**Kick-off: gait trainer for our own clinics**

We run rehabilitation clinics and build the equipment in them. For patients who cannot yet walk, we need a treadmill with body-weight support and two powered leg orthoses that move hips and knees in step with the belt. Today two therapists move the legs by hand and tire within minutes. We want 60 machines a year, each serviced by our own technicians.

**Patient**
- Up to 135 kg; pelvis 300 to 440 mm wide, hip to knee 360 to 460 mm.
- Walking area at least 1.4 m x 500 mm, speed up to 3 km/h.
- Hip 20° back to 40° forward, 35 N·m throughout, 120°/s. Knee straight to 65°, 20 N·m throughout, 220°/s.
- Relief up to 75 kg, steady within 20 N while the pelvis rises and falls 50 mm.
- Lift the full 135 kg from a wheelchair through 600 mm.
- Handholds take 500 N.

**Access and safety**
- Wheelchairs up to 700 mm wide roll up under the lifting point, pushed by an attendant, on a slope of 12° at most.
- One side stays open for the therapist.
- One stop button halts belt and legs together. Without power, staff can lower the patient and free the legs by hand.

**Room**
- Ceiling 3.2 m; 4.2 x 1.9 m of floor in use; no floor anchors; 800 kg at most.
- 230 V socket, 1,400 W. IEC 60601-1 applies.
- Indoors, wiped down between patients.

**Money and making**
- Build cost: 40,000 euros.
- Our own workshop is a metalworking shop. No tool for a single part may cost over 5,000 euros, and two fitters do all the assembly.

Please come back with a layout, the loads behind it and an honest list of what falls short.

## Design

**What governs**

Three loads size the machine: 1,350 N on one spot of the belt, 1,350 N on the hoist, and 500 N sideways at a grip or across the hips. The legs must also reach round the patient, yet leave him without pushing him sideways.

**1. Walking surface: slats on rollers**

A belt sliding on a board would drag with about 330 N under 135 kg (friction 0.25), and the drag would change at every step. I use 60 aluminium slats on two toothed belts, carried by ball-bearing rollers.

- The rollers stand 484 mm apart across the belt, so 1,350 N on one slat gives 163 N·m. The slat's 26 mm fin keeps this to 67 MPa; a flat 6 mm slat would see 486 MPa.
- At 3,600 slats a year, an extrusion die pays.
- A 1 kW motor drives the rear shaft at 16:1. The rated 45 N·m at 76.4 mm radius pulls 590 N.

**2. One column, set diagonally**

A portal would block both sides. A single column behind the patient's right shoulder leaves his left open. It stands at 45°, and its boom puts the rope on the belt's centreline.

- The patient hangs 782 mm in front of the column: 1,056 N·m, or 12 MPa in the 100 x 140 x 5 mm boom.
- Two floor beams run out under the column. The rope hangs inside the polygon of the five feet, so the patient's weight needs no anchors.

**3. Relief by springs, with their stiffness cancelled**

A 75 kg counterweight moving ±25 mm at 1.5 steps a second would add 167 N of inertia. Springs weigh little. Two of them, 5.36 N/mm together, pull on a carriage that hangs in two falls of the rope.

- At full preload they stretch 314 mm: 1,686 N, or 86 kg at the rope.
- Alone they would vary by 33 N either way over the gait, which misses the 20 N. A bell crank with an over-centre spring cancels most of this.
- A handwheel and screw jack set the preload.
- The winch needs 1,324 N x 35 mm = 46 N·m and gives 60. It has a spring brake with a hand lever, and a centrifugal brake for lowering without power.

**4. Getting the legs out: a door with an elbow**

A plain door is simplest, but its hinge lies 955 mm behind the hips. The first 5° would push the patient 81 mm sideways. So the door carries an end frame on a second hinge, and a guide link steers it. The legs first draw straight back, then swing aside.

- 500 N across the hips acts 1,020 mm from the elbow. The link's lever is 124.5 mm, so it carries 4.1 kN; its rod ends are rated at 19 kN.
- The link also takes 452 of the 477 N·m about the door's own hinge. The latch pin, at 160 mm radius, is left with about 0.2 kN.

**5. Following the pelvis**

A vertical slide with a counterweight would double the mass that the pelvis moves. A parallelogram with 475 mm links keeps the hip frame upright. Its spring, compressed 153 mm at 16 N/mm, pushes with 2.4 kN at 93 mm and lifts about 480 N at the hips. A screwed cap trims it.

**6. One actuator for four joints**

Gearboxes on the joint axes would need four costly reducers and stand out beside the patient. Instead, a 150 W brushed motor turns a ball nut through a toothed belt, and the screw pushes a 58 mm lever. Within the actuator, only the motor pulley and belt differ between hip and knee. This serves the cost aim.

| | Hip | Knee |
|---|---|---|
| Belt ratio | 3.2 | 1.92 |
| Screw force at 0.187 N·m, 92 % | 865 N | 519 N |
| Torque, mid-range | 50 N·m | 30 N·m |
| Torque, worst end (lever 47 / 45 mm) | 41 N·m | 23 N·m |
| Speed at 7,600 rpm, slowest place | 156°/s | 261°/s |

- A 280 N·m peak at the hip's mid-range puts 4.8 kN on the 5 kN load cell, which is tight. The drive's current limit is meant to hold it there, but can't bound a shock at the end stops, so the cell's overload rating has to be checked before release.
- The 30 x 20 x 3 mm thigh tube sees about 35 MPa of bending at 50 N·m, through its index holes, and about 195 MPa at the 280 N·m peak. It is a closed section because the cuff also twists it.

**7. Fitting different patients**

- One screw, right- and left-handed, moves both hips together. The gap between the hip pads runs from 268 to 488 mm.
- Thigh tubes telescope from 350 to 470 mm in 10 mm steps, under index bolts.
- Cuffs slide on square rods.

**8. Handrails**

Each inner tube slides and turns in a 60 mm post. Dog points on two clamp levers, one aft and one fore, enter two rows of holes, so friction alone does not hold the rail. The fore lever sits half a step lower, so that no section of the tube loses both walls. The posts stand on the side frames, over doublers and gussets.

**9. Power, cables and stopping**

- An isolating transformer feeds the belt inverter, the computer and a 48 V supply for legs and winch.
- The stop button opens two contactors in series and, with them, the inverter's safe torque off.
- The leg cables follow the door and the lower links in conduit, then hang in loops behind the hips.

**How it is made, at 60 a year**

- Frames, column, door: laser-cut and folded sheet with sawn tube, welded and coated. Folded sheet also keeps the mass down. Pivot seats are drilled or reamed in line after welding, because welding pulls them out of line.
- Drive plates: laser-cut, with bearing seats bored afterwards.
- Levers and nut housings: milled from 7075.
- Drive covers and cuffs: laser-sintered PA12, since injection moulds break the tooling limit.
- Treadmill end caps: vacuum-formed as one round dome, parted into two. The form needs draft.
- Pads, treads and straps: cut flat or routed.
- Bought: motors, screws, bearings, belts, winch, jack, plungers, rod ends and standard electrics. The drive board and joint boards are our own.

**Assembly and service**

1. Weld the treadmill frame; fit rollers, motor, shafts, belts and slats.
2. Bolt on the base and column; fit relief, winch and electrics.
3. Hang the door and end frame; set the guide link; pin in the parallelogram.
4. Build actuators, legs and hip frame on the bench, then screw them on as one.
5. Plug in the looms; fit covers, handrails, nose, screen, ramp and harness.

For service, the front caps come off to tension the slat belts. The drive belt lies behind its own hatch, which is free once the plinth is off. The column opens from the front.

**Check against the brief**

- 135 kg on belt and hoist: met in the slat (67 MPa; even 6063-T6 yields at about 170), boom (12 MPa; structural steel yields at 235 or more) and winch (46 of 60 N·m); proof load to be tested.
- Pelvis 300 to 440 mm: the setting is met. Over about 410 mm, an estimate has the ankle clamp touching a handrail post with the hip 18° back and the knee bent 22°, so the full joint range is missed there. With a short thigh upright and the knee bent about 60°, the clamp can also strike the left post's fore lever: at 440 mm it reaches 345 mm out from the middle, and the lever begins at 328 mm. The wider posts below must clear both; at 440 mm each leg stands only 15 mm further out.
- Hip to knee 360 to 460 mm: met, 350 to 470.
- Walking area: met, 1,560 x 576 mm. Speed: met, 5.4 km/h at motor speed.
- Hip and knee range: met, 22° back to 45° forward and 0 to 75°, except as above. Torque and speed: met, by the table.
- Relief 75 kg: met, 86 kg. Steadiness within 20 N: to be tested, as friction is unknown.
- Lift 600 mm: missed. The winch moves 700 mm of rope, but the relief carriage rises up to 110 mm as the weight comes on and gives back twice that. This leaves 480 mm, unless staff first pull the harness down against slack springs. The winch must move 600 + 220 = 820 mm, or 3.7 turns. With three dead turns instead of four, the 6 mm rope then fills 40 mm of the 45 mm drum. The way down has to be worked out first: about 160 mm below walking height, the harness's steel adjusters strike the closed pelvic straps, so straps and legs must be out of the way before it goes lower.
- Handhold 500 N: met by the sum, to be tested. At 0.73 m from the post it would put 23 kN on a single dog point, 250 MPa of bearing in the stem's wall before clamp friction helps. Its 304 steel yields at about 205 MPa, so a second dog point enters opposite the first: 11.4 kN and 127 MPa each. Straight down, 500 N bends the stem with about 140 MPa at a hole. Set fore and aft, both levers stay clear of the chair, and of the legs up to a pelvis of about 410 mm.
- Wheelchair 700 mm wide: missed. The post feet leave 600 mm. Wider posts need a wider treadmill, so only narrow transit chairs get under the rope. The frame must widen under the posts by over 50 mm a side, and the floor taken with the door open be worked out.
- Slope: met, 10°.
- Therapist's side open: met; once the legs are raised and locked, the left rail also turns aside.
- Common stop, and release without power: to be tested with a patient in the harness.
- Ceiling: met, 2.88 m. Floor: about 3.75 x 1.65 m, met with the door shut. Open, the legs need more room beside the ramp; whether 4.2 x 1.9 m holds their whole sweep isn't shown and must be laid out.
- No anchors: met for the hanging patient, who stays within the feet. With the door open the legs stand behind the column, outside the feet, so tipping has to be worked out from their weight. Mass: estimated at 560 kg, perhaps 640; to be weighed.
- 1,400 W: met by the sum for steady draw. With 600 W for the inverter, only 10 W would be left for the transformer's own losses. The inverter is therefore capped at 500 W: 500 + 660 + 130 = 1,290 W. This leaves 110 W for the losses, which at an assumed 5 % take about 65 W. The belt's pull under this cap is to be tested. For moments the 48 V supply can give 36 A, or 1.7 kW, so the drive board must also limit what legs and winch draw together.
- IEC 60601-1: to be tested.
- Wiping down: missed. The webbing must be washed, so a coated, wipeable kind has to replace it, with buckles where hook and loop closes now: at the cuffs, the vest and the left grip. These closures have to be worked out. The patient hangs on this webbing, so its grip in buckles and adjusters is to be tested under load before it goes in.
- 40,000 euros: not costed; the parts list has to be priced before release. The shared actuator, folded sheet and untooled covers serve it.
- Tools up to 5,000 euros: open until the slat's extrusion die and the end caps' form are quoted.
- Two fitters: not shown. The weights of column and orthosis, and the lifting gear for them, are still to be settled.

The model that follows doesn't have the wider frame and posts, the longer hoist travel or the wipeable straps yet. I hold back its release until all three are in and the open points above are settled, above all for the wider posts, because a patient could be hurt without them.

design.py (build123d, millimetres) builds the pieces and their assembly, and ends with product, the parts list, where each made piece names the folder of its shop programs. Its other words: bodies: what moves as one, the first standing still; joins: how the copies of a body hold; joints: a tree, each at 0 in the pose drawn; stops: copies that meet at the end of a range; loops: pins that close a linkage; couples: gears, screws, belts and cables; springs: their two ends; cables: drawn only; order: each copy with the way it comes from, and how far; show: about six seconds of the product at work; yearly: how many are made in a year; spec: the ratings, loads, sizes and flows of such a product; drives: what moves each axis; tools: tool points with their payload; harnesses: wires and cables with their ends, holds and runs, cut to length. Part 1 of 7:

FILE: design.py
"""Gait trainer: slat treadmill, weight relief column, swinging gate and two driven legs. The patient faces -x."""
import math
from collections import defaultdict
from contextlib import contextmanager
from functools import cache

from build123d import *


# ---------------------------------------------------------------- stock and threads
SKIN, PANEL, HOOD, PLATE, WEB, CHEEK, SLAB, SOLE = 1.52, 1.9, 3.04, 4.76, 6.35, 7.94, 9.53, 12.7  # sheet gauges
WEBBING = 1.5
EDGE_BREAK = 0.3  # on cut edges that a hand meets, where the piece is too large to tumble; edge=0 gives a sheet piece as the laser leaves it
PIN_SEAT, BUSH_OVER = 7.97, 0.04  # press fits: the reamer for 8 mm dowels; bushes are sold this much over their seats
PITCH = {3: 0.5, 4: 0.7, 5: 0.8, 6: 1, 8: 1.25, 10: 1.5, 12: 1.75, 20: 2.5}
CLEAR = {3: 3.4, 4: 4.5, 5: 5.5, 6: 6.6, 8: 9, 10: 11, 12: 13, 20: 21}
CAP_HEAD = {3: (5.5, 2.5), 4: (7, 3), 5: (8.5, 4), 6: (10, 5), 8: (13, 6), 10: (16, 8), 12: (18, 10)}  # ISO 4762: head, key
BUTTON_HEAD = {3: (5.7, 2), 4: (7.6, 2.5), 5: (9.5, 3), 6: (10.5, 4), 8: (14, 5)}  # ISO 7380: head, key
LOCK_NUT = {5: (8, 4.7, 6.2), 6: (10, 5.2, 7), 8: (13, 6.8, 9.2), 10: (16, 8.4, 11.4), 12: (18, 10.8, 14.4)}  # ISO 7040: flats, hexagon, height
PLUNGERS = {"Latch": (20, 1.5, 12, 12, 24, 33), "Index": (8, 0.75, 5, 5, 10, 21), "Lift lock": (20, 1.5, 12, 12, 24, 40)}  # thread, its pitch and length, pin and its stroke, flats, knob
SUNK = 2.24  # ISO 10642: head over thread diameter
LEFT, RIGHT = -1, 1  # the patient's sides, as the sign of y
SIDES = {LEFT: "left", RIGHT: "right"}

# ---------------------------------------------------------------- treadmill
DECK_Z, DRUM_Z, DRUM_X = 290, 190, 780
COVER_R, COVER_IN, COVER_OUT, COVER_EDGE = DECK_Z - DRUM_Z, 291, 408, 20
SLATS, SLAT_PITCH, SLAT_WIDE, SLAT_LONG, SLAT_THICK, TREAD = 60, 60, 56, 576, 6, 10
FIN_DEEP, FIN_LONG, FIN_FOOT, FIN_ROOT = 26, 456, (16, 5), 3
DRUM_TEETH, BELT_Y, BELT_WIDE, BELT_TOOTH, BELT_THICK, BELT_LANE = 48, 266, 32, 2.5, 5, 18  # ATN10 belts: the row of teeth, the back over them, the smooth lane beside them
DRUM_PITCH_R = DRUM_TEETH * 10 / math.tau
BELT_R = 75.5
SLAT_R = BELT_R + BELT_THICK
FRAME_Y, FRAME_OUT, FRAME_X, FRAME_HALF = 300, 387, 770, COVER_R - SKIN
FRAME_LOW = DRUM_Z - FRAME_HALF
CROSS_X = (-520, -60, 420)
ROLLER_D, ROLLER_X = 26, range(-675, 676, 27)  # each end of a slat always lies on two
ROLLER_Z = DRUM_Z + BELT_R - ROLLER_D / 2
RAIL_BAR, RAIL_DROP, RAIL_SCREW_X = (50, 20), 2, [(k + 0.5) * 7 * ROLLER_X.step for k in range(-4, 4)]
RETURN_X, RETURN_Z = (-175, 430), DRUM_Z - SLAT_R - SLAT_THICK - TREAD - ROLLER_D / 2  # rollers under the lower run: with 500 N in each belt it sags 3 mm over the floor beam
SHAFT_D, UNIT_BOLTS, DRUM_PIN_Y, DRIVE_Y, DRIVE_PIN_Y = 25, 99, 235, 356, 376
BELT_MOTOR_X, BELT_MOTOR_BOLTS, BELT_MOTOR_SHAFT = DRUM_X - 188.6, 60, 20
DRIVE_TEETH, DRIVE_PITCH, DRIVE_WIDE = (28, 56), 8, 21  # 630 N of pull at the rated torque, 1700 N at the peak
JACK_LUG_X, TAKE_UP, MOTOR_TAKE_UP = 722, 14, 10
CAP_SCREWS, CAP_WALL, CAP_DRAFT = ((760, 322), (760, 360)), 3, 2
CAP_LEGS = (-32, -8)  # the bracket's legs under the side cover: a front cap is free 9 mm before it meets the nose
DECK_SCREW_X, DECK_SCREW_Y = (-703, 18), 341
HATCH_X, LEAD_NOTCH = 440, (458, 165)  # the right cover's rear end comes off by itself, over the drive belt
RUNNER, RUNNER_Y, RUNNER_END, RUNNER_PACKINGS = (60, 50), 330, -250, (-715, -300)
BEAM, BEAM_X, BEAM_Y = (120, 40), 520, (-370, 790)
OUTRIGGER_X, OUTRIGGER_Y = 685, (300, 790)
BEAM_TOP, PACKING_Y, PACKING_SCREWS = FRAME_LOW - SLAB, 340, 60
BASE_PACKINGS = ((BEAM_X, LEFT), (BEAM_X, RIGHT), (OUTRIGGER_X, RIGHT))
FOOT_X, FOOT_IN = -1075, 40
NOSE_X, NOSE_TOP_X, NOSE_Z = (-1112, -912), (-1080, -958), (28, 145, 295)
NOSE_BRACKET, NOSE_SCREWS = (60, 50), 34
NOSE_STAY_X, NOSE_END_SCREW_Z = NOSE_X[1] - 14, (98, 118, 138)
DUCT_X = -640  # the screen's leads drop into the runner here
RAMP_AT, RAMP_SLOPE, RAMP_LONG, RAMP_HALF, RAMP_KERB = (800, 0, 295), 10, 1690, 400, 34  # its lip guards the belt's nip with a 6.5 mm gap
RAMP_CHEEK_Y, RAMP_RIBS, RAMP_SCREW = 300, (105, 580, 1050), (552, BEAM_TOP - BEAM[1] - 13)  # the first rib backs the lip
RAMP_MAT, MAT_HALF, MAT_THICK, CHEQUER, CHEQUER_GROOVE = (35, RAMP_LONG - 20), RAMP_HALF - 15, 3, 50, (6.35, 1)

# ---------------------------------------------------------------- handrails, pole, screen
POST_X, POST_Y, POST_TOP, POST_D, POST_WALL, STEM_D = 381, 350, 815, 60, 3, 38
STEM_WALL, POST_BOSS, LEVER_STUD = 6, 31.75, 20
POST_BOLTS, POST_FLOOR, FOOT_SCREW_Z = (68, 44), 12, 18
POST_GUSSET_X = (POST_X - 50, CROSS_X[2] + 28)  # the rear one stands on the cross tube's wall
BUSH_LONG, PISTON_LONG, KEEPER = 103, 90, 85
RAIL_DOWN, RAIL_STEP, LEVER_Z, LEVER_TURN, DOG, UNSCREWED = 160, 40, POST_TOP - 40, 0, (15, STEM_WALL), 1080
DOG_PLACES = ((1, LEVER_Z), (-1, LEVER_Z - RAIL_STEP // 2))  # aft and fore, half a step apart: no section of the stem loses both walls
STEM_LOW = DECK_Z + POST_FLOOR + RAIL_DOWN
RAIL_UP = POST_TOP - BUSH_LONG - STEM_LOW - PISTON_LONG
CRANK_Z, CRANK_R, CRANK_ANGLE, CRANK_RUN = 992, 60, 50, 57
CRANK_OUT = 2 * CRANK_R * (1 - math.cos(math.radians(CRANK_ANGLE))) + CRANK_RUN * math.sin(math.radians(CRANK_ANGLE))
CRANK_RISE = 2 * CRANK_R * math.sin(math.radians(CRANK_ANGLE)) + CRANK_RUN * math.cos(math.radians(CRANK_ANGLE))
RAIL_Z, RAIL_BEAM, RAIL_FRONT, RAIL_REAR, TOE_IN = 1170, (50, 56), -355, 60, {LEFT: 7, RIGHT: -2}
RAIL_SET = {LEFT: 0, RIGHT: 80}  # each rail is set for height by itself
RAIL_ASIDE = 195  # the left rail turns back to let the therapist in from the side
GRIP_D, GRIP_FOAM, GRIP_RUN, GRIP_R, GRIP_ANGLE, GRIP_END, GRIP_LEAN = 32, 40, 265, 90, 85, 240, 70
GRIP_IN, GRIP_UP, SLEEVE_RUN = 30, 8, 30
STOP_X = {LEFT: -480, RIGHT: -545}
POLE_AT, POLE_SOCKET, POLE_TOP, POLE_LOW, POLE_BOLTS = (-1019, -349), 767, 2030, 560, 54
POLE_PORT_Z, ARM_Z, ARM_ELBOW = 1640, 1862, (-240, 130)
SCREEN, SCREEN_AT, SCREEN_YAW, SCREEN_TILT = (510, 360, 50), (-1060, -55, 1932), 16, 17
VESA = 100  # VESA MIS-D 100 x 100, M4

# ---------------------------------------------------------------- column, in its own frame: x along its face, y into it
COLUMN_AT, COLUMN_TURN, COLUMN_W, COLUMN_D, COLUMN_LIP = (625, 553), -45, 370, 210, 36
COLUMN_LOW, COLUMN_TOP, COLUMN_SEAM = BEAM_TOP + 2 * SOLE, 2730, 1804
WALL_Y = COLUMN_D - PLATE
COLUMN_BOLTS = [(x, y) for x in (-130, 130) for y in (45, 150)]
COVER_SCREW_X, LOWER_SCREW_Z, UPPER_SCREW_Z = 160, (330, 810, 1290, 1770), (1840, 2270, 2700)
COVER_HOLE = 4.8  # ISO 273 coarse for M4, as the screws stand up to 1.5 m apart
BOOM, BOOM_Y, ROPE_Y, ROPE_HOLE = (100, 140), (-850, 200), -782, 24
BOOM_Z = COLUMN_TOP + SOLE + BOOM[1] / 2
RELIEF_X, RELIEF_Y, RELIEF_Z, SHEAVE_R = -35, 130, 1740, 35
RELIEF_DOWN, RELIEF_UP, SLEEVE_HIGH, GUIDE_SPAN, SPRING_SPAN = 65, 45, 70, 34, 124
MOVING_SHEAVE, FIXED_SHEAVE_Z, SHEAVE_RACE = 70, 2260, 15.9  # the last is the width of a sheave's bearing
STAY_GAP, LOAD_PIN_OUT, LOAD_PIN_LONG, PIN_FLAT, KEEPER_SCREWS = 24.6, 40, 65, 4, ((-12, 14), (12, 14))  # the sheave and its spacers float 0.6 between the stays
BUFFER, SENSOR_AT, SENSOR_LONG, SENSOR_OFF, SENSOR_ROD = 6, (-115, 1565), 195, 14, 155
CRANK_PIN, CRANK_ARM, CRANK_DROP, CRANK_GAP, LINK_LONG = (73, 150), (80, -25), 65, 40, 280  # pivot on the carriage, from it to the knuckle
CRANK_BUSH, KNUCKLE_BUSH = (10, 12, 5), (8, 10, 5)  # bore, H7 seat, length
PRELOAD_Z, PRELOAD_DOWN, PRELOAD_UP, PRELOAD_SPAN, PRELOAD_Y = 1170, 205, 90, 100, 180
ANCHOR_WIDE, ANCHOR_SLOT, ANCHOR_HOOK = 26, 8, 55.5  # the main springs' lower anchors; the middle of a taut hook's wire over the lower plate
JACK_Z, WINCH_AT = 860, (-60, RELIEF_Y - SHEAVE_R - 18, 740)  # the rope leaves the drum in front of the jack's shaft
RELEASE_AT, RELEASE_RISE, RELEASE_LONG, RELEASE_SWING = (-32, -55, -67), 15, 128, 12  # the brake's hand lever: its pivot on the winch
ROPE_D, GROOVE, DRUM_BACK, DRUM_CORE, DRUM_FLANGE = 6, 8, 15, (27, 72), 50
DRUM_KEY, KEY_DEEP, KEY_FROM, DRUM_SCREW_Z = (6, 63), (3.5, 2.8), 10, 8.5  # DIN 6885 A on the 20 mm shaft: width and length, depth in shaft and hub
BOLLARD, BOLLARD_AT, ROPE_PORT = (16, 6.5), (37, 90), (38, 20)  # on the drum's back, by radius and angle
BOARD, BOARD_AT, BOARD_HOLES = (150, 220), (70, 690), [(x, y) for x in (-69, 69) for y in (-104, 0, 104)] + [(-3, -104)]  # the last backs the terminals
BRIDGE_Y = (88, 57, 26, -5, -36)  # the five motor stages on the drive board
DRIVE_SOCKETS = {**{f"J{k}": (58, y + 2) for k, y in enumerate(BRIDGE_Y, 1)}, **{f"J{k}": (44, y + 11) for k, y in zip((6, 7, 8, 9, 17), BRIDGE_Y)},
                 "J10": (55, -59), "J11": (52, -102), "J12": (-56, -42), "J13": (-52, 96), "J14": (-18, -100), "J15": (-36, -100),
                 "J18": (28, -102), "J19": (6, -102), "J20": (24, -60), "J21": (6, -60), "J22": (-36, 96)}  # pin 1 of each
SUPPLY_AT, INVERTER_AT, COMPUTER_AT, INLET_AT, EARTH_AT = (80, 420), (-100, 400), (105, 1120), (140, 220), ((70, 250), (-20, 270))
VENTS = ((-100, 170), (105, 1400))
CONTACTOR_AT, CONTACTOR_SCREWS = ((-22, 365), (-22, 445)), 52
WALL_UNITS = {"Power supply": (SUPPLY_AT, (50, 150), 4), "Belt inverter": (INVERTER_AT, (56, 120), 4), "Computer": (COMPUTER_AT, (50, 220), 4),
              "Winch gear motor": (WINCH_AT[::2], (56, 76), 8), "Screw jack": ((RELIEF_X, JACK_Z), (46, 56), 8), "Travel sensor": (SENSOR_AT, (20, 150), 4)}  # middle, screw pattern, thread
HOIST = (-220, 480)  # rope paid out between the winch's limit switches
SHELF_Z, SHELF, SHELF_Y, CONSOLE_Z = 990, (330, 460), 150, 1190
DISPLAY, DISPLAY_AT, DISPLAY_SCREWS, DISPLAY_CASE, SELECTOR_AT = (88, 84), (105, 1545), (78, 74), (66, 62, 22), (60, 1630)
BLANK_AT, HOOK_AT = (105, 1450), (56, 1685)
FRAME_EARTH, FLANK_EARTH, COVER_EARTH = (530, 235), (45, 330), (-70, 560)  # studs of the bonding leads
PLINTH_POSTS = ((BEAM_X, 455), (BEAM_X, 600))

# ---------------------------------------------------------------- gate and parallelogram
HINGE_AT, HINGE_Z, HINGE_POST, HINGE_BAR, HINGE_PIN = (235, COLUMN_D), (670, 1370), 50, (80, 25), 20  # at the column's rear corner
LATCH_R, LATCH_WIDE, GATE_STOP_R, GATE_SWING = 160, 44, 120, 180  # open, the orthosis stands behind the column, beside the ramp
DOOR_BEAM, DOOR_Z = (30, 50), (715, 1340)
HINGE_PLAY, ELBOW_PLAY = 0.3, 2  # end play: between the screwed hinge blocks, and under the door in the welded end frame
ELBOW_Y, ELBOW_Z = 162, [z + HINGE_PLAY + HINGE_BAR[1] - SOLE for z in HINGE_Z]  # the upright hinge between door and end frame
GUIDE_AT, GUIDE_ARM = (10, 125), (170, 55)  # the guide link's pivots: on the upper hinge block, and by radius and angle from the elbow
GUIDE_SPACER, GUIDE_NECK = 5, 30  # under a rod end's ball, and from its middle to the link
# the guide link's rod ends, ISO 12240-4 K
LINK_END_D = 12  # bore in the ball (H7)
LINK_END_TH = 12  # thread
LINK_END_PITCH = 1.75  # thread pitch
LINK_END_B = 16  # ball width
LINK_END_C = 12  # eye width
LINK_END_HEAD = 32  # eye diameter
LINK_END_BALL = 22.23  # ball diameter
LINK_END_H = 54  # ball's centre to the end of the stud
LINK_END_TL = 33  # thread length
UPRIGHT_X, UPRIGHT_OUT, UPRIGHT, UPRIGHT_Z = 1005, 121.3, (40, 30), (ELBOW_Z[0] - SOLE - 3 - ELBOW_PLAY, ELBOW_Z[1] + SOLE + 3)
LINK, LINK_Y, LINK_TUBE, EYE = 475, 107, (20, 30), (16, 22)
UPPER_PIVOT, LOWER_PIVOT = (958, 1377), (915, 1057)
LIFT_DOWN, LIFT_UP, LIFT_STOP, SHIM = 12, 28, 16, 1  # the patient's whole weight on the orthosis bends a stop bar with 200 MPa
LIFT_LOCK = (47, -100)  # the ball knob's bolt, from the lower carrier's front pivot: radius, angle
LOCK_HOLE = 14  # its 12 mm pin enters within 1.2 degrees of the top stop
STRUT_X, STRUT_TOP, STRUT_SEAT, STRUT_CAP, STRUT_LOW, SEAT, SPRING_GUIDE = 865, 1335, 718, 1130, 455, (70, 40), 40
STRUT_D, STRUT_HEAD, GUIDE_PIN, STRUT_THREAD, STRUT_TRIM = 20, 14, 45, 220, 30  # the cap screws 30 down for 95 N more lift, or up until the spring is slack at the top stop
STRUT_BUSH = (10, 12, 15)  # in the rod's eye: bore, H7 seat, length
HANDLE_X, HANDLE_SPAN, RUNG_X = 675, 120, (-140, -330)

# ---------------------------------------------------------------- hip frame
HOLDER_X, HOLDER_HALF, HOLDER_Z = 380, 92.7, (992, 1402)
BACK_X = HOLDER_X - SLAB
WIDTH_X, WIDTH_Z, WIDTH_RODS, FRAME_HIGH = 295, 1305, 100, 154
END_Y, MIDDLE_Y, PAD_X = 270, 100, 156
PAD_TRAVEL, PAD_RODS, PAD_ROD_D = (-40, 10), 100, 20  # the pad's face is set 83 to 133 behind the hips' axis
PAD_GUIDE, PAD_GUIDE_X, PAD_GUIDE_SCREWS = (50, 30), PAD_X + PLATE + PAD_TRAVEL[1], (10, 28)
NARROWER, WIDER = 30, 80
WIDTH_SHOULDER = END_Y - 3.1 - SHIM  # a shim between each shoulder of the lead screw and its bush sets the end play
MAST, MAST_Z, BACK_ARM_Z = 35, (1235, 1642), 1525
PELVIS_PAD, BACK_PAD, PAD_THICK = (280, 160), (250, 250), 48
BACK_PAD_X = 171

# ---------------------------------------------------------------- legs: x rearward, z up, from the joint's axis
HIP_X, HIP_Z, LEG_Y = -15, 1125, 220
HIP_POSE, KNEE_POSE = {LEFT: 14, RIGHT: 6}, {LEFT: 12, RIGHT: 44}
HIP_RANGE, KNEE_RANGE = (-22, 45), (0, 75)
THIGH, THIGH_RANGE, SHANK_TRAVEL, INDEX_PITCH = 400, (350, 470), 30, 10
LEVER, LEVER_THICK, LEVER_ANGLE, FORK = 58, 24, {"hip": 170, "knee": 120}, (12.2, 26)
NECK, TENON, TENON_SCREWS = 42, 95, (-56, -80)
TRUNNION = {"hip": (180, 50), "knee": (-72, 172)}
PLATE_IN = 27
PLATE_OUT = PLATE_IN + CHEEK
AXLE_D, JOINT_BEARING, JOINT_SEAT, NEEDLE_SEAT, POT_SCREWS, POT_CLAMP, POT_SPACER = 25, 47, 46.98, 11.96, 54, 20, 2
JOINT_WIDE, SNAP_RING, SNAP_FACE = 12, (52.7, 1.12), 3.18  # bearing 6005 NR, ISO 464: its width, its snap ring, and from its face to the ring's far side
HARD_STOPS = {"hip": ((-43.5, -9), (36.5, -25.5)), "knee": ((-20.5, 38), (42, 14))}  # the knee's first buffer meets its lever with the leg straight
JOINT_BOARD, JOINT_BOARD_AT, JOINT_BOARD_SCREWS = (44, 66), {"hip": (225, -78), "knee": (-103, 72)}, 56
JOINT_SOCKETS = {"J1": (-17, 14), "J2": (-17, -12), "J3": (8, 18), "J4": (13, 6), "J5": (9, -18), "J6": (11, -6)}  # pin 1 of each
PLATE_MOUNTS = {"hip": (("entry", 1, 278, -65, -10, 10), ("exit", 1, 170, -44, 30, 8), ("force", -1, 166, -36, -25, 3)),  # outer or inner plate, x, z, slope, bundle
                "knee": (("entry", 1, -90, 260, 0, 8), ("leads", -1, -147, 172, 90, 6), ("force", -1, -104, 18, 90, 3))}
COVER_SCREWS = {"hip": ((85, 35), (262, 5), (262, -95)), "knee": ((-68, 125), (-110, 205), (-62, -18))}
INNER_TUBE, OUTER_TUBE_Z, THIGH_LOCK_Z, THIGH_TUBE_END = (30, 20), (50, 250), 225, -300
TUBE_SCREWS = [(x, z) for x in (-9, 9) for z in (65, 93, 127, 165)]
CARRIAGE_X, CARRIAGE_THICK = WIDTH_X - HIP_X, 44
CARRIAGE_SCREWS = [(x, z) for x in (-12, 12) for z in (-36, 10)]
SHANK_TUBE_END, SLIDER_Z, SHANK_LOCK_Z = -258, (-330, -175), -200
CUFF_Y, CUFF_PAD, CUFF_WALL, CUFF_SPINE, CLAMP_SCREWS = 116, 5, 4, 10, 24  # at the narrowest hip width the thigh cuffs pass each other with 7 mm
CUFFS = {"Thigh": (75, 70, 110, 60), "Calf": (60, 60, -120, 55), "Ankle": (42, 60, -308, 42)}  # half depth inside, height, place along the link, half width inside: the middle adult size; others slide on the same rods
CUFF_TIP, CUFF_SLOT, CUFF_STRAP = -18, (-6, -1), 50  # fore and aft of the leg's axis: the shell's tips and the strap's slot behind each; the strap's width
RODS = {"Thigh": (15, 30, 145), "Shank": (12, 24, 165)}  # square bar, bend, length fore and aft; 260 MPa in the thigh's at the hip's peak torque
ROD_PLAY = 0.5  # of a bent and plated rod in its channels; the clamp levers take it up
ROD_ACROSS, THIGH_ROD_Z, THIGH_ROD_Y = 190, CUFFS["Thigh"][2], PLATE_IN - RODS["Thigh"][0] - ROD_PLAY
HIP_PAD = (90, 12)
LIFTER_X, LIFTER_HIGH, LIFTER_SPAN, STRAP_EYE_Z, LIFTER_SPRING, SLING_Z = -178, 36, 90, -250, 76, -395
STRAP_WIDE, SLING_WIDE, LOOP_WIRE = 25, 45, 3
HIP_SHELL = [(-72, -66, 60), (45, -66, 60), (108, -44, 32), (182, -156, 70), (385, -135, 85), (385, 92, 48), (90, 92, 300), (-72, 78, 58)]
KNEE_SHELL = [(-25, 284, 36), (-182, 284, 76), (-158, 70, 300), (-72, -88, 70), (62, -76, 62), (62, 50, 200), (42, 198, 34), (-25, 198, 6)]
SHELL_HALF, SHELL_WALL = 44, 3
SHELL_ROWS = [(0, 0), (12, 0.5), (23, 1.8), (33, 5), (40, 12), (43, 20), (SHELL_HALF, 29)]  # height over the seam, inset
SHELL_ROOM = [(-1, 3), (12, 3.5), (22.5, 4.8), (31.5, 7.7), (37.5, 13.7), (40.1, 20.7), (SHELL_HALF - SHELL_WALL, 29.3)]
SHELL_BOSS = (42, 53)
HIP_TAIL = 0.55  # the outer hip cover's tail falls away by this much a millimetre, past the handrail's stem
SHELL_FIELDS = {"hip": [(25, -22, 10), (135, -10, 40), (200, -120, 45), (305, -108, 50), (305, 58, 25), (120, 58, 60), (25, 22, 10)],
                "knee": [(10, 20, 10), (-62, 248, 18), (-112, 248, 22), (-92, 90, 200), (-34, -12, 10)]}  # raised panel and spine
FIELD_ROWS, FIELD_ROOM = [(SHELL_HALF - 1, 0), (SHELL_HALF + 3, 7)], [(SHELL_HALF - SHELL_WALL - 1, 2), (SHELL_HALF, 9)]
KNEE_VENT_X, SEAM_SCREWS = (-126, -116, -106), ((-150, 268), (-172, 195), (-112, -15))
PORTS = {"hip": ((376, -66, 0), (128, -74, 35)), "knee": ((-28, 258, 0),)}  # where cables cross the seam: x, z, slope

# ---------------------------------------------------------------- actuator: x from the trunnion toward the rod end
HOUSING, HOUSING_X, HOUSING_SCREWS = 52, (-30, 22), 40
NUT_BEARING, NUT_SEAT = (25, 42, 9), 41.98
MOTOR_Z, MOTOR_SCREWS, PULLEY_X = -49.2, 21, 36
NUT_TEETH, MOTOR_TEETH, SCREW_LEAD = 48, {"hip": 15, "knee": 25}, 4
ROD_END, JAM_NUT, LOAD_CELL, SCREW_LONG, GUIDE_DEEP = 36, 6, 22, 182, 84  # the screw's tail stays behind the nut and in its guide from stop to stop
SCREW_HEAD = ROD_END + JAM_NUT + LOAD_CELL
EYE_PIN, EYE_SEAT, EYE_BAR, ENCODER = 10, 13.97, (20, 12), (26, 10)

# ---------------------------------------------------------------- cable ways
LOOM_D, TIE_MOUNT, CABLE_HOLE, LEAD_HOLE, POST_HOLE, LEAD_D, CONSOLE_PORT_Y = 21, 4.5, 30, 12, 40, 3.8, 60
CLIP_SCREW = LOOM_D / 2 + 8
MOTOR_HOLE_X, RAIL_HOLE_X = BELT_MOTOR_X - 120, RAIL_FRONT + 30

# ---------------------------------------------------------------- harness
SPREADER_Z, SPREADER_TURN, SPREADER_LONG, BOW_HALF, BOW_DROP = 2410, -25, 410, 150, 55
THIMBLE_Z, THIMBLE_TIP, ROPE_BUFFER = 54.8, 26, (36, 20)  # over the spreader, in the crown of its eye; the buffer meets the fairlead's flange if the top limit fails
SHACKLE = (21, 46, 7)  # radius of the bow, its centre under the bolt, wire
VEST, VEST_X, VEST_Z, VEST_THICK = (226, 330), -5, (1225, 1465), 3
RISER_LONG, RISER_WIDE, RISER_X = 875, 45, 32
GROIN_Y, GROIN_Z, GROIN_PAD = 65, 1045, (70, 5)
BUCKLE_LONG, BUCKLE_EYE, BUCKLE_OFF, LOOP_THICK = 40, 30, 42, 1.2  # its body; from its middle to the far edge of its eye, and to the vest's edge; seat belt webbing
PELVIC_FRONT, PELVIC_SCREWS, RAIL_STRAP = VEST_X - VEST[0] / 2 - 74, (234, 22), 150

# ================================================================ sketches and features used throughout
X, Y, Z = Vector(1, 0, 0), Vector(0, 1, 0), Vector(0, 0, 1)
UP = (Align.CENTER, Align.CENTER, Align.MIN)


def polar(r, degrees):
    return r * math.cos(math.radians(degrees)), r * math.sin(math.radians(degrees))


def grid(a, b):
    """The four corners of a screw pattern a x b."""
    return [(u * a / 2, v * b / 2) for u in (-1, 1) for v in (-1, 1)]


def outline(*corners):
    """A face through corners (x, y) or (x, y, radius)."""
    spots, arcs = [Vector(c[0], c[1]) for c in corners], []
    for k, corner in enumerate(corners):
        at, radius = spots[k], corner[2] if len(corner) > 2 else 0
        back, on = (spots[k - 1] - at).normalized(), (spots[(k + 1) % len(spots)] - at).normalized()
        if radius:
            half = math.acos(back.dot(on)) / 2
            leg = radius / math.tan(half)
            arcs.append((at + back * leg, at + (back + on).normalized() * (radius / math.sin(half) - radius), at + on * leg))
        else:
            arcs.append((at,))
    edges = []
    for arc, following in zip(arcs, arcs[1:] + arcs[:1]):
        if len(arc) == 3:
            edges.append(Edge.make_three_point_arc(*arc))
        if (following[0] - arc[-1]).length > 1e-6:
            edges.append(Edge.make_line(arc[-1], following[0]))
    face = Face(Wire(edges))
    return face if face.normal_at().Z > 0 else -face


def shifted(line, by, closed=False):
    """The corners of a line, moved to its left, each with the sense of its turn (1 left, -1 right, 0 at an end)."""
    spots, out = [Vector(c[0], c[1]) for c in line], []
    for k, at in enumerate(spots):
        before = (at - spots[k - 1]).normalized() if closed or k else None
        after = (spots[(k + 1) % len(spots)] - at).normalized() if closed or k < len(spots) - 1 else before
        before = after if before is None else before
        moved = at + Z.cross(before + after) * (by / (1 + before.dot(after)))
        turn = before.cross(after).Z
        out.append((moved.X, moved.Y, (turn > 1e-9) - (turn < -1e-9)))
    return out


def folded(line, thick, radius):
    """The section of a folded sheet: one face follows the line, the metal lies to its left; a corner may name its own inner radius."""
    radii = [corner[2] if len(corner) > 2 else radius for corner in line]
    near = [(x, y, abs(turn) * (r + thick * (turn > 0))) for r, (x, y, turn) in zip(radii, shifted(line, 0))]
    far = [(x, y, abs(turn) * (r + thick * (turn < 0))) for r, (x, y, turn) in zip(radii, shifted(line, thick))]
    return outline(*near, *far[::-1])


def oblong(wide, high, radius=0, at=(0, 0)):
    return outline(*[(at[0] + u * wide / 2, at[1] + v * high / 2, radius) for u, v in ((-1, -1), (1, -1), (1, 1), (-1, 1))])


def slot(d, travel, at):
    """Along x, for a shank of diameter d."""
    return oblong(d + travel, d, d / 2, at)


def box_section(wide, high, wall):
    return Face(oblong(wide, high, 1.5 * wall).outer_wire(), [oblong(wide - 2 * wall, high - 2 * wall, 0.5 * wall).outer_wire()])


def ring(outer, inner=0):
    return Face(Wire.make_circle(outer / 2), [Wire.make_circle(inner / 2)] if inner else [])


def half_section(*corners):
    """The half section (radius, z) of a round piece."""
    return Plane.XZ * outline(*corners)


def wrap(r1, r2, span):
    """The outline round two circles, at the origin and span along x."""
    slope = math.degrees(math.acos((r1 - r2) / span))
    a, b = Vector(polar(r1, slope)), Vector(polar(r2, slope)) + X * span
    c, d = Vector(b.X, -b.Y), Vector(a.X, -a.Y)
    return Wire([Edge.make_three_point_arc(a, (-r1, 0), d), Edge.make_line(d, c), Edge.make_three_point_arc(c, (span + r2, 0), b), Edge.make_line(b, a)])


def bent_path(start, heading, toward, moves):
    """The centre line of a bar bent in one plane: a number feeds, (angle, radius) bends; a negative angle bends away."""
    at, axis, edges = Vector(start), Axis((0, 0, 0), heading.cross(toward)), []
    for move in moves:
        if isinstance(move, tuple):
            angle, radius = move
            spoke = heading.rotate(axis, -math.copysign(90, angle)) * radius
            edges.append(Edge.make_three_point_arc(at, at - spoke + spoke.rotate(axis, angle / 2), at := at - spoke + spoke.rotate(axis, angle)))
            heading = heading.rotate(axis, angle)
        else:
            edges.append(Edge.make_line(at, at := at + heading * move))
    return Wire(edges)


def across(y):
    """A sketch plane (x, z) at y; extrude it with dir=Y."""
    return Plane.XZ.offset(-y)


def boss(spots, way, d, long, mode=Mode.ADD):
    """Cylinders on the part being built, from each spot along way."""
    with Locations(*[Plane(Vector(spot), z_dir=way) for spot in spots]):
        Cylinder(d / 2, long, align=UP, mode=mode)


def drill(spots, way, d, depth):
    boss(spots, way, d, depth, Mode.SUBTRACT)


def cone(spots, way, d, tip, depth):
    with Locations(*[Plane(Vector(spot), z_dir=way) for spot in spots]):
        Cone(d / 2, tip / 2, depth, align=UP, mode=Mode.SUBTRACT)


def tap(spots, way, d, depth):
    """Blind threads: the core hole runs three pitches deeper and ends in the drill's point."""
    core, deep = round(d - PITCH[d] + 0.01, 1), depth + 3 * PITCH[d]
    drill(spots, way, d, depth)
    drill(spots, way, core, deep)
    cone([Vector(spot) + way * deep for spot in spots], way, core, 0, 0.3 * core)


def countersink(spots, way, d, depth):
    drill(spots, way, CLEAR[d], depth)
    cone(spots, way, SUNK * d, CLEAR[d], (SUNK * d - CLEAR[d]) / 2)


def block(x, y, z, radius=0, mode=Mode.ADD):
    """A block between the given limits on the part being built, its upright edges rounded."""
    extrude(Plane.XY.offset(min(z)) * oblong(abs(x[1] - x[0]), abs(y[1] - y[0]), radius, (sum(x) / 2, sum(y) / 2)), abs(z[1] - z[0]), dir=Z, mode=mode)


def break_edges(sheet, thick, size):
    """Chamfers the outline and the windows of the sheet being built, on both its faces."""
    normals = defaultdict(list)
    for face in sheet.faces():
        for edge in face.edges():
            normals[edge].append(face.normal_at(edge @ 0.5))
    if size:
        chamfer([edge for edge, ways in normals.items() if ways[0].dot(ways[-1]) < 0.5 and not edge.is_closed and abs(edge.length - thick) > 0.01], size)


def sleeve(outer, inner, long, edge=0):
    """A plain tube or rod on z = 0."""
    with BuildPart() as p:
        extrude(ring(outer, inner), long)
        if edge:
            chamfer([e for e in p.edges().filter_by(GeomType.CIRCLE) if e.radius > outer / 2 - 0.01], edge)
    return p.part


def box_tube(wide, high, wall, long):
    with BuildPart() as p:
        extrude(box_section(wide, high, wall), long)
    return p.part


def flanged(bore, outer, long, flange, thick):
    """A bush whose flange stands on z = 0, its body below."""
    with BuildPart() as p:
        revolve(half_section((bore / 2, thick), (flange / 2, thick), (flange / 2, 0), (outer / 2, 0), (outer / 2, thick - long), (bore / 2, thick - long)), Axis.Z)
    return p.part


def other_hand(part):
    with BuildPart() as p:
        add(part)
        mirror(about=Plane.XZ, mode=Mode.REPLACE)
    return p.part


COLUMN = Pos(*COLUMN_AT) * Rot(0, 0, COLUMN_TURN)
HINGE = (COLUMN * Pos(*HINGE_AT)).position
ELBOW = Vector(UPRIGHT_X, ELBOW_Y)
DOOR = ELBOW - HINGE
DOOR_TURN = math.degrees(math.atan2(DOOR.Y, DOOR.X))
GUIDE_ENDS = ((COLUMN * Pos(*HINGE_AT) * Pos(*GUIDE_AT)).position, ELBOW + Vector(polar(*GUIDE_ARM)))
GUIDE = GUIDE_ENDS[1] - GUIDE_ENDS[0]


# ================================================================ standard parts
def key_socket(top, flats, depth):
    extrude(Plane.XY.offset(top) * hexagon(flats), depth, dir=-Z, mode=Mode.SUBTRACT)


def hexagon(flats):
    return outline(*[polar(flats / math.sqrt(3), 60 * k) for k in range(6)])


def make_cap_screw(d, long):
    head, key = CAP_HEAD[d]
    with BuildPart() as p:
        revolve(half_section((0, -long), (d / 2, -long), (d / 2, 0), (head / 2, 0), (head / 2, 0.9 * d), (head / 2 - 0.1 * d, d), (0, d)), Axis.Z)
        key_socket(d, key, 0.55 * d)
    return p.part


def make_button_screw(d, long):
    head, key = BUTTON_HEAD[d]
    with BuildPart() as p:
        revolve(half_section((0, -long), (d / 2, -long), (d / 2, 0), (head / 2, 0), (head / 2, 0.1 * d), (0.38 * head, 0.36 * d), (0.62 * key, 0.55 * d), (0, 0.55 * d)), Axis.Z)
        key_socket(0.55 * d, key, 0.35 * d)
    return p.part


def make_sunk_screw(d, long):
    with BuildPart() as p:
        revolve(half_section((0, -long), (d / 2, -long), (d / 2, (1 - SUNK) * d / 2), (SUNK * d / 2, 0), (0, 0)), Axis.Z)
        key_socket(0, BUTTON_HEAD[d][1], 0.44 * d)
    return p.part


def make_set_screw(d, long):
    with BuildPart() as p:
        extrude(ring(d), -long)
        key_socket(0, d / 2, 0.4 * long)
    return p.part


def make_lock_nut(d):
    flats, high, total = LOCK_NUT[d]
    with BuildPart() as p:
        extrude(hexagon(flats), high)
        extrude(ring(0.92 * flats), total)
        drill([(0, 0, 0)], Z, d, total)
    return p.part


def make_thin_nut(d, flats, high):
    with BuildPart() as p:
        extrude(hexagon(flats), high)
        drill([(0, 0, 0)], Z, d, high)
    return p.part


def make_dowel(d, long):
    return sleeve(d, 0, long, 0.5)


def make_washer(outer, inner, thick):
    return sleeve(outer, inner, thick)


def make_bearing_ring(outer, inner, wide):
    return sleeve(outer, inner, wide)


def make_bush(bore, outer, long):
    return sleeve(outer + BUSH_OVER, bore + 0.06, long, 0.4)


def make_flanged_bush(bore, outer, long):
    return flanged(bore + 0.06, outer + BUSH_OVER, long, outer + 6, 3)


def make_clamp_lever(d, stud, reach):
    """The stud's tip is the origin, the handle points along x."""
    with BuildPart() as p:
        revolve(half_section((0, 0), (d / 2, 0), (d / 2, stud), (0.85 * d, stud), (1.15 * d, stud + d), (1.1 * d, stud + 3.2 * d, d / 2), (0, stud + 3.2 * d)), Axis.Z)
        loft([Plane.YZ.offset(x) * oblong(w * d, h * d, 0.3 * d, (0, stud + z * d)) for x, w, h, z in ((0, 1.5, 1.4, 2.1), (reach, 1.3, 0.8, 4.2))])
    return p.part


def make_index_body(name):
    d, _, long, pin, flats, _ = PLUNGERS[name]
    with BuildPart() as p:
        extrude(hexagon(flats), pin)
        extrude(ring(d), -long)
        drill([(0, 0, pin)], -Z, pin + 0.04, long + pin)
    return p.part


def make_index_bolt(name):
    _, _, long, pin, _, knob = PLUNGERS[name]
    r, tip, top = pin / 2 - 0.02, -long - pin, pin + knob - 2
    with BuildPart() as p:
        revolve(half_section((0, tip), (r, tip, 0.5), (r, pin), (0.29 * knob, pin), (0.24 * knob, top - 9), (knob / 2, top - 6, 1), (knob / 2, top, 3), (0, top)), Axis.Z)
    return p.part


def make_handwheel(d):
    rim = d / 2 - 6.5
    with BuildPart() as p:
        extrude(ring(28), 22)
        revolve(half_section((rim - 6.5, 12, 4), (d / 2, 12, 5), (d / 2, 27, 3), (rim - 6.5, 27, 3)), Axis.Z)
        for angle in (30, 150, 270):
            extrude(Rot(0, 0, angle) * Plane.XY.offset(17) * oblong(rim - 8, 10, 0, (rim / 2 + 4, 0)), 5)
        boss([(*polar(rim, 30), 27)], Z, 6, 3)
        boss([(*polar(rim, 30), 30)], Z, 15, 0.36 * d)
        drill([(0, 0, 0)], Z, 12, 24)
        drill([(0, 0, 7)], Y, 5, 15)
    return p.part


def make_eye_bolt(d, long):
    """DIN 580."""
    with BuildPart() as p:
        revolve(half_section((0, -long), (d / 2, -long), (d / 2, 0), (1.25 * d, 0), (d, d - 2), (0, d - 2)), Axis.Z)
        with Locations(Plane((0, 0, 2.25 * d + 0.5), z_dir=Y)):
            Torus(1.75 * d, d / 2)
    return p.part


def make_tube_plug(wide, high, wall):
    with BuildPart() as p:
        extrude(oblong(wide, high, 1.5 * wall), 3)
        extrude(box_section(wide - 2 * wall, high - 2 * wall, 2), -12)
    return p.part


def make_toothed_pulley(teeth, pitch, wide, bore, hub, hub_long, cross=0):
    """Teeth centred on z = 0 between two flanges, the hub toward +z with its cross hole."""
    r = teeth * pitch / math.tau - 0.125 * pitch
    with BuildPart() as p:
        extrude(tooth_ring(teeth, r, 0.4 * pitch), wide / 2, both=True)
        boss([(0, 0, wide / 2), (0, 0, -wide / 2 - 1)], Z, 2 * r + 5, 1)
        boss([(0, 0, wide / 2 + 1)], Z, hub, hub_long)
        drill([(0, 0, -wide)], Z, bore, 2 * wide + hub_long)
        if cross:
            drill([(hub / 2, 0, wide / 2 + 1 + hub_long / 2)], -X, cross, hub if cross > 4 else hub / 2)
    return p.part


def tooth_ring(teeth, r, deep):
    return outline(*[polar(r - drop, (k + part) * 360 / teeth) for k in range(teeth) for part, drop in ((0, 0), (0.45, 0), (0.6, deep), (0.85, deep))])


def make_toothed_belt(teeth_1, teeth_2, pitch, span, wide):
    r1, r2 = (teeth * pitch / math.tau - 0.125 * pitch for teeth in (teeth_1, teeth_2))
    with BuildPart() as p:
        extrude(Face(wrap(r1 + 0.38 * pitch, r2 + 0.38 * pitch, span), [wrap(r1, r2, span)]), wide / 2, both=True)
    return p.part


def make_tie_mount():
    """The bundle runs along x over the bridge."""
    with BuildPart() as p:
        extrude(oblong(16, 16, 2), 1.5)
        extrude(oblong(9, 5), TIE_MOUNT)
        block((-2.5, 2.5), (-3, 3), (1.5, 3), mode=Mode.SUBTRACT)
    return p.part


def make_loom_gland():
    with BuildPart() as p:
        extrude(hexagon(30), 6)
        revolve(half_section((0, -8), (12.5, -8), (12.5, 0), (14, 0), (14, 22, 4), (0, 22)), Axis.Z)
        drill([(0, 0, -8)], Z, LOOM_D, 30)
    return p.part


def make_cable_clip(d):
    """A P-clip on z = 0: the bundle runs along y, the screw stands on +x."""
    with BuildPart() as p:
        boss([(0, -6, d / 2 + 1.5)], Y, d + 3, 12)
        block((0, d / 2 + 14), (-6, 6), (0, 2))
        drill([(0, -6, d / 2 + 1.5)], Y, d, 12)
        drill([(CLIP_SCREW, 0, 0)], Z, CLEAR[4], 2)
    return p.part


# ================================================================ treadmill
def post_screws(side):
    return [(POST_X + x, side * POST_Y + y) for x, y in grid(*POST_BOLTS)]


def cap_screws(side):
    return [(end * x, side * y) for end in (-1, 1) for x, y in CAP_SCREWS]


def deck_screws(side):
    return [(x, side * DECK_SCREW_Y) for x in (*DECK_SCREW_X, *[HATCH_X + 30] * (side == RIGHT))]


def base_screws(side):
    return [(x + k * PACKING_SCREWS / 2, side * PACKING_Y) for x, under in BASE_PACKINGS if under == side for k in (-1, 1)]


def side_frame(side, edge):
    """A channel whose web runs on round the drums, slotted for their shafts"""
    web, top = side * FRAME_Y, DRUM_Z + FRAME_HALF
    line = [(side * FRAME_OUT, top), (web, top), (web, FRAME_LOW), (side * (COVER_OUT - 5), FRAME_LOW)][::side]  # the wide lower flange keeps fingers from the drive
    with BuildPart() as p:
        extrude(Plane.YZ * folded(line, WEB, 8), FRAME_X, both=True)
        for end in (-1, 1):
            nose = outline(*[(end * x, DRUM_Z + z, r) for x, z, r in ((FRAME_X, -76, 0), (DRUM_X + 45, -76, 20), (DRUM_X + 45, 76, 20), (FRAME_X, 76, 0))])
            extrude(across(web) * nose, WEB, dir=Y * side)
            extrude(across(web) * oblong(100, 32, 15, (end * (DRUM_X + 30), DRUM_Z)), WEB, dir=Y * side, mode=Mode.SUBTRACT)
        for z in (DRUM_Z - UNIT_BOLTS / 2, DRUM_Z + UNIT_BOLTS / 2):
            drill([(DRUM_X, web, z)], Y * side, CLEAR[10], WEB)
            extrude(across(web) * slot(CLEAR[10], TAKE_UP, (-DRUM_X, z)), WEB, dir=Y * side, mode=Mode.SUBTRACT)
        drill([(x, web, ROLLER_Z) for x in RAIL_SCREW_X], Y * side, CLEAR[8], WEB)
        drill([(CROSS_X[2], web, DRUM_Z)], Y * side, 44, WEB)  # leads cross through the rear tube
        if side == RIGHT:
            for d, (x, z) in [(51, (0, 0)), *[(CLEAR[6], at) for at in grid(BELT_MOTOR_BOLTS, BELT_MOTOR_BOLTS)]]:
                extrude(across(web) * slot(d, MOTOR_TAKE_UP, (BELT_MOTOR_X + x, DRUM_Z + z)), WEB, dir=Y, mode=Mode.SUBTRACT)
            drill([(FRAME_EARTH[0], web, FRAME_EARTH[1])], Y, 5, WEB)
            drill([(MOTOR_HOLE_X, web, DRUM_Z)], Y, CABLE_HOLE, WEB)
        else:
            drill([(DUCT_X, -RUNNER_Y - 8, FRAME_LOW)], Z, CABLE_HOLE, WEB)
        drill([(*at, FRAME_LOW) for at in base_screws(side)], Z, CLEAR[8], WEB)
        drill([(*at, top) for at in post_screws(side)], -Z, CLEAR[8], WEB)
        drill([(*at, top) for at in cap_screws(side)], -Z, CLEAR[5], WEB)
        drill([(*at, top) for at in deck_screws(side)], -Z, 5, WEB)
        drill([(POST_X, side * POST_Y, top)], -Z, POST_HOLE, WEB)
        break_edges(p, WEB, edge)
    return p.part


def make_left_frame(edge=EDGE_BREAK):
    return side_frame(LEFT, edge)


def make_right_frame(edge=EDGE_BREAK):
    return side_frame(RIGHT, edge)


def make_cross_tube():
    return box_tube(60, 60, 3, 2 * FRAME_Y)


def make_runner():
    """Along x in place, its top on z = 0; the two large holes pass the screen's leads."""
    start = NOSE_X[0] + HOOD + WEB
    with BuildPart() as p:
        extrude(Plane.YZ.offset(start) * Pos(0, -RUNNER[1] / 2) * box_section(*RUNNER, 5), RUNNER_END - start, dir=X)
        drill([(FOOT_X, 0, -RUNNER[1])], Z, CLEAR[10], 5)
        drill([(DUCT_X, -8, 0), (POLE_AT[0] + 20, -8, 0)], -Z, 25, 5)
    return p.part


def floor_beam(ends, feet):
    with BuildPart() as p:
        extrude(across(ends[0]) * Pos(0, -BEAM[1] / 2) * box_section(*BEAM, 5), ends[1] - ends[0], dir=Y)
        drill([(0, y, -BEAM[1]) for y in feet], Z, CLEAR[10], 5)
    return p.part


def make_floor_beam():
    return floor_beam(BEAM_Y, (BEAM_Y[0] + FOOT_IN, BEAM_Y[1] - FOOT_IN))


def make_outrigger():
    return floor_beam(OUTRIGGER_Y, (OUTRIGGER_Y[1] - FOOT_IN,))


def make_packing():
    with BuildPart() as p:
        extrude(oblong(96, 50, 4), SLAB)
        drill([(k * PACKING_SCREWS / 2, 0, 0) for k in (-1, 1)], Z, 8, SLAB)
    return p.part


def make_tapped_lug():
    """Two take the screws that push the front bearings forward to tension the belt, two hold the ramp"""
    with BuildPart() as p:
        extrude(outline((-20, 0), (20, 0), (20, 26, 6), (-20, 26, 6)), SLAB)
        drill([(0, 13, 0)], Z, 8, SLAB)
    return p.part


def make_post_doubler():
    """Under the frame's top flange: spreads a post's load and takes its screws"""
    with BuildPart() as p:
        extrude(oblong(150, 72, 4, (0, 0.5)), SLAB)
        drill([(*at, 0) for at in grid(*POST_BOLTS)], Z, 8, SLAB)
        drill([(0, 0, 0)], Z, POST_HOLE + 4, SLAB)
    return p.part


def make_post_gusset():
    """Two under each doubler lead the post's moment down the web, which is y = 0; the leads pass outside their slope"""
    top, low, wide = DRUM_Z + FRAME_HALF - WEB - SLAB, FRAME_LOW + WEB + 10, FRAME_OUT - FRAME_Y - WEB - 2
    with BuildPart() as p:
        extrude(Plane.YZ * outline((0, low), (12, low), (wide, top - 20, 10), (wide, top), (0, top)), WEB / 2, both=True)
    return p.part


def make_nut_plate():
    """Inside the web, round the shaft: takes both screws of a bearing unit"""
    half = [(20, 18, 8), (-15, 18, 3), (-15, UNIT_BOLTS / 2 + 13, 8), (34, UNIT_BOLTS / 2 + 13, 20)]
    with BuildPart() as p:
        extrude(Plane.XZ * outline(*half, *[(x, -z, r) for x, z, r in half[::-1]]), SOLE / 2, both=True)
        drill([(0, -SOLE, k * UNIT_BOLTS / 2) for k in (-1, 1)], Y, 10, 2 * SOLE)
    return p.part


def make_foot_pad():
    """Welded inside the tube's mouth for a levelling foot's thread"""
    with BuildPart() as p:
        extrude(oblong(30, 30, 3), SOLE)
        drill([(0, 0, 0)], Z, 10, SOLE)
    return p.part

def make_levelling_foot():
    with BuildPart() as p:
        revolve(half_section((0, 0), (25, 0), (25, 6), (9, 15), (5, 15), (5, 65), (0, 65)), Axis.Z)
        extrude(Plane.XY.offset(15) * hexagon(14), 7)
    return p.part


def make_roller_rail():
    """Its back lies on y = 0 against the web; it reaches in under the belt's teeth, and the rollers stand toward -y under the smooth lane"""
    with BuildPart() as p:
        extrude(Plane.YZ * oblong(*RAIL_BAR, 0, (-RAIL_BAR[0] / 2, -RAIL_DROP)), ROLLER_X[-1] + 15, both=True)
        tap([(x, 0, 0) for x in RAIL_SCREW_X], -Y, 8, 21)
        tap([(x, -RAIL_BAR[0], 0) for x in ROLLER_X], Y, 8, 18)
    return p.part


def make_return_lug():
    """Hangs from the inside of the web and carries a roller under the treads of the lower run"""
    with BuildPart() as p:
        extrude(oblong(30, 70, 6, (0, 20)), SLAB)
        drill([(0, 0, 0)], Z, 8, SLAB)
    return p.part


def make_track_roller():
    with BuildPart() as p:
        revolve(half_section((0, -16), (4, -16), (4, 0), (7, 0), (7, 2), (ROLLER_D / 2, 2), (ROLLER_D / 2, 14), (0, 14)), Axis.Z)
        key_socket(14, 4, 4)
    return p.part


def drum_shaft(reach, pins):
    with BuildPart() as p:
        boss([(0, -FRAME_Y - 45, 0)], Y, SHAFT_D + 0.02, FRAME_Y + 45 + reach)
        drill([(-SHAFT_D, y, 0) for y in pins], X, PIN_SEAT, 2 * SHAFT_D)
    return p.part


def make_front_shaft():
    return drum_shaft(FRAME_Y + 45, (-DRUM_PIN_Y, DRUM_PIN_Y))


def make_rear_shaft():
    return drum_shaft(DRIVE_PIN_Y + 14, (-DRUM_PIN_Y, DRUM_PIN_Y, DRIVE_PIN_Y))


def make_drum_pulley():
    with BuildPart() as p:
        extrude(tooth_ring(DRUM_TEETH, BELT_R, BELT_TOOTH), BELT_WIDE / 2 + 1, both=True)
        boss([(0, 0, -BELT_WIDE / 2 - 1)], -Z, 2 * BELT_R + 3, 2)  # the two outer flanges track the belts, 3.5 mm under the slats
        extrude(ring(50), 40)
        drill([(0, 0, 40)], -Z, SHAFT_D + 0.04, 60)
        drill([(-25, 0, BELT_Y - DRUM_PIN_Y)], X, 8, 50)
    return p.part


def make_bearing_unit():
    with BuildPart() as p:
        for turn in (0, 180):
            extrude(Rot(0, 0, turn) * Face(wrap(33.9, 15.5, UNIT_BOLTS / 2)), 14, dir=Z)
        extrude(ring(68), 27)
        drill([(0, 0, 0)], Z, 34.1, 27)
        drill([(k * UNIT_BOLTS / 2, 0, 0) for k in (-1, 1)], Z, 13, 14)
    return p.part


def slat_places():
    """Each slat's seat on the back of the toothed belts, z pointing outward."""
    places, straight, half = [], 2 * DRUM_X, SLATS * SLAT_PITCH / 2
    for k in range(SLATS):
        turns, run = divmod((k + 0.5) * SLAT_PITCH, half)
        round_drum = math.degrees(max(run - straight, 0) / DRUM_PITCH_R)
        places.append(Rot(0, 180 * turns, 0) * Pos(min(run, straight) - DRUM_X, 0, 0) * Rot(0, round_drum, 0) * Pos(0, 0, SLAT_R))
    return places


def make_slat_belt():
    """With a threaded insert for each slat; its smooth lane lies toward -y."""
    with BuildPart() as p:
        with BuildSketch(across(BELT_WIDE / 2)):
            SlotCenterToCenter(2 * DRUM_X, 2 * SLAT_R)
            SlotCenterToCenter(2 * DRUM_X, 2 * BELT_R, mode=Mode.SUBTRACT)
        extrude(amount=BELT_WIDE + BELT_LANE)
        for k in (-1, 1):
            block((20 - DRUM_X, DRUM_X - 20), (-BELT_WIDE / 2, BELT_WIDE / 2), (k * (BELT_R - BELT_TOOTH), k * BELT_R))
        with Locations(*slat_places()):
            Cylinder(2, 2 * (BELT_THICK + BELT_TOOTH), mode=Mode.SUBTRACT)
    return p.part


SLAT_HALF = [(FIN_FOOT[0] / 2, -FIN_DEEP), (FIN_FOOT[0] / 2, FIN_FOOT[1] - FIN_DEEP), (2, FIN_FOOT[1] - FIN_DEEP), (2, 0), (SLAT_WIDE / 2, 0), (SLAT_WIDE / 2, SLAT_THICK)]
SLAT_SECTION = [(-x, z) for x, z in SLAT_HALF[::-1]] + SLAT_HALF


def make_slat():
    with BuildPart() as p:
        extrude(Plane.XZ * outline(*SLAT_SECTION), SLAT_LONG / 2, both=True)
        for side in SIDES:  # the fin runs out in a radius at the belt's edge
            relief = [(FIN_LONG / 2, -FIN_DEEP, 0), (SLAT_LONG, -FIN_DEEP, 0), (SLAT_LONG, 0, 0), (FIN_LONG / 2, 0, FIN_ROOT)]
            extrude(Plane.YZ * outline(*[(side * y, z, r) for y, z, r in relief]), FIN_FOOT[0], both=True, mode=Mode.SUBTRACT)
        countersink([(0, side * BELT_Y, SLAT_THICK) for side in SIDES], -Z, 4, SLAT_THICK)
    return p.part


def make_tread():
    with BuildPart() as p:
        extrude(oblong(SLAT_WIDE, SLAT_LONG), TREAD)
        drill([(0, side * BELT_Y, 0) for side in SIDES], Z, 10, TREAD)
    return p.part


def make_belt_motor():
    with BuildPart() as p:
        extrude(oblong(80, 80, 8), -70)
        boss([(0, 0, -70)], -Z, 74, 15)
        block((-40, 40), (-40, 40), (-250, -85), 14)
        boss([(0, 0, 0)], Z, 50, 3)
        boss([(-40, 0, -200)], -X, 20, 12)
        drill([(0, 0, 3)], -Z, BELT_MOTOR_SHAFT + 0.1, 33)
        drill([(*at, 0) for at in grid(BELT_MOTOR_BOLTS, BELT_MOTOR_BOLTS)], -Z, 6, 14)
    return p.part


def make_belt_motor_shaft():
    """Sold with a parallel key; a cross pin here"""
    with BuildPart() as p:
        boss([(0, 0, -30)], Z, BELT_MOTOR_SHAFT, DRIVE_PIN_Y - FRAME_Y + 42)
        drill([(-BELT_MOTOR_SHAFT / 2, 0, DRIVE_PIN_Y - FRAME_Y)], X, 8, BELT_MOTOR_SHAFT)
    return p.part
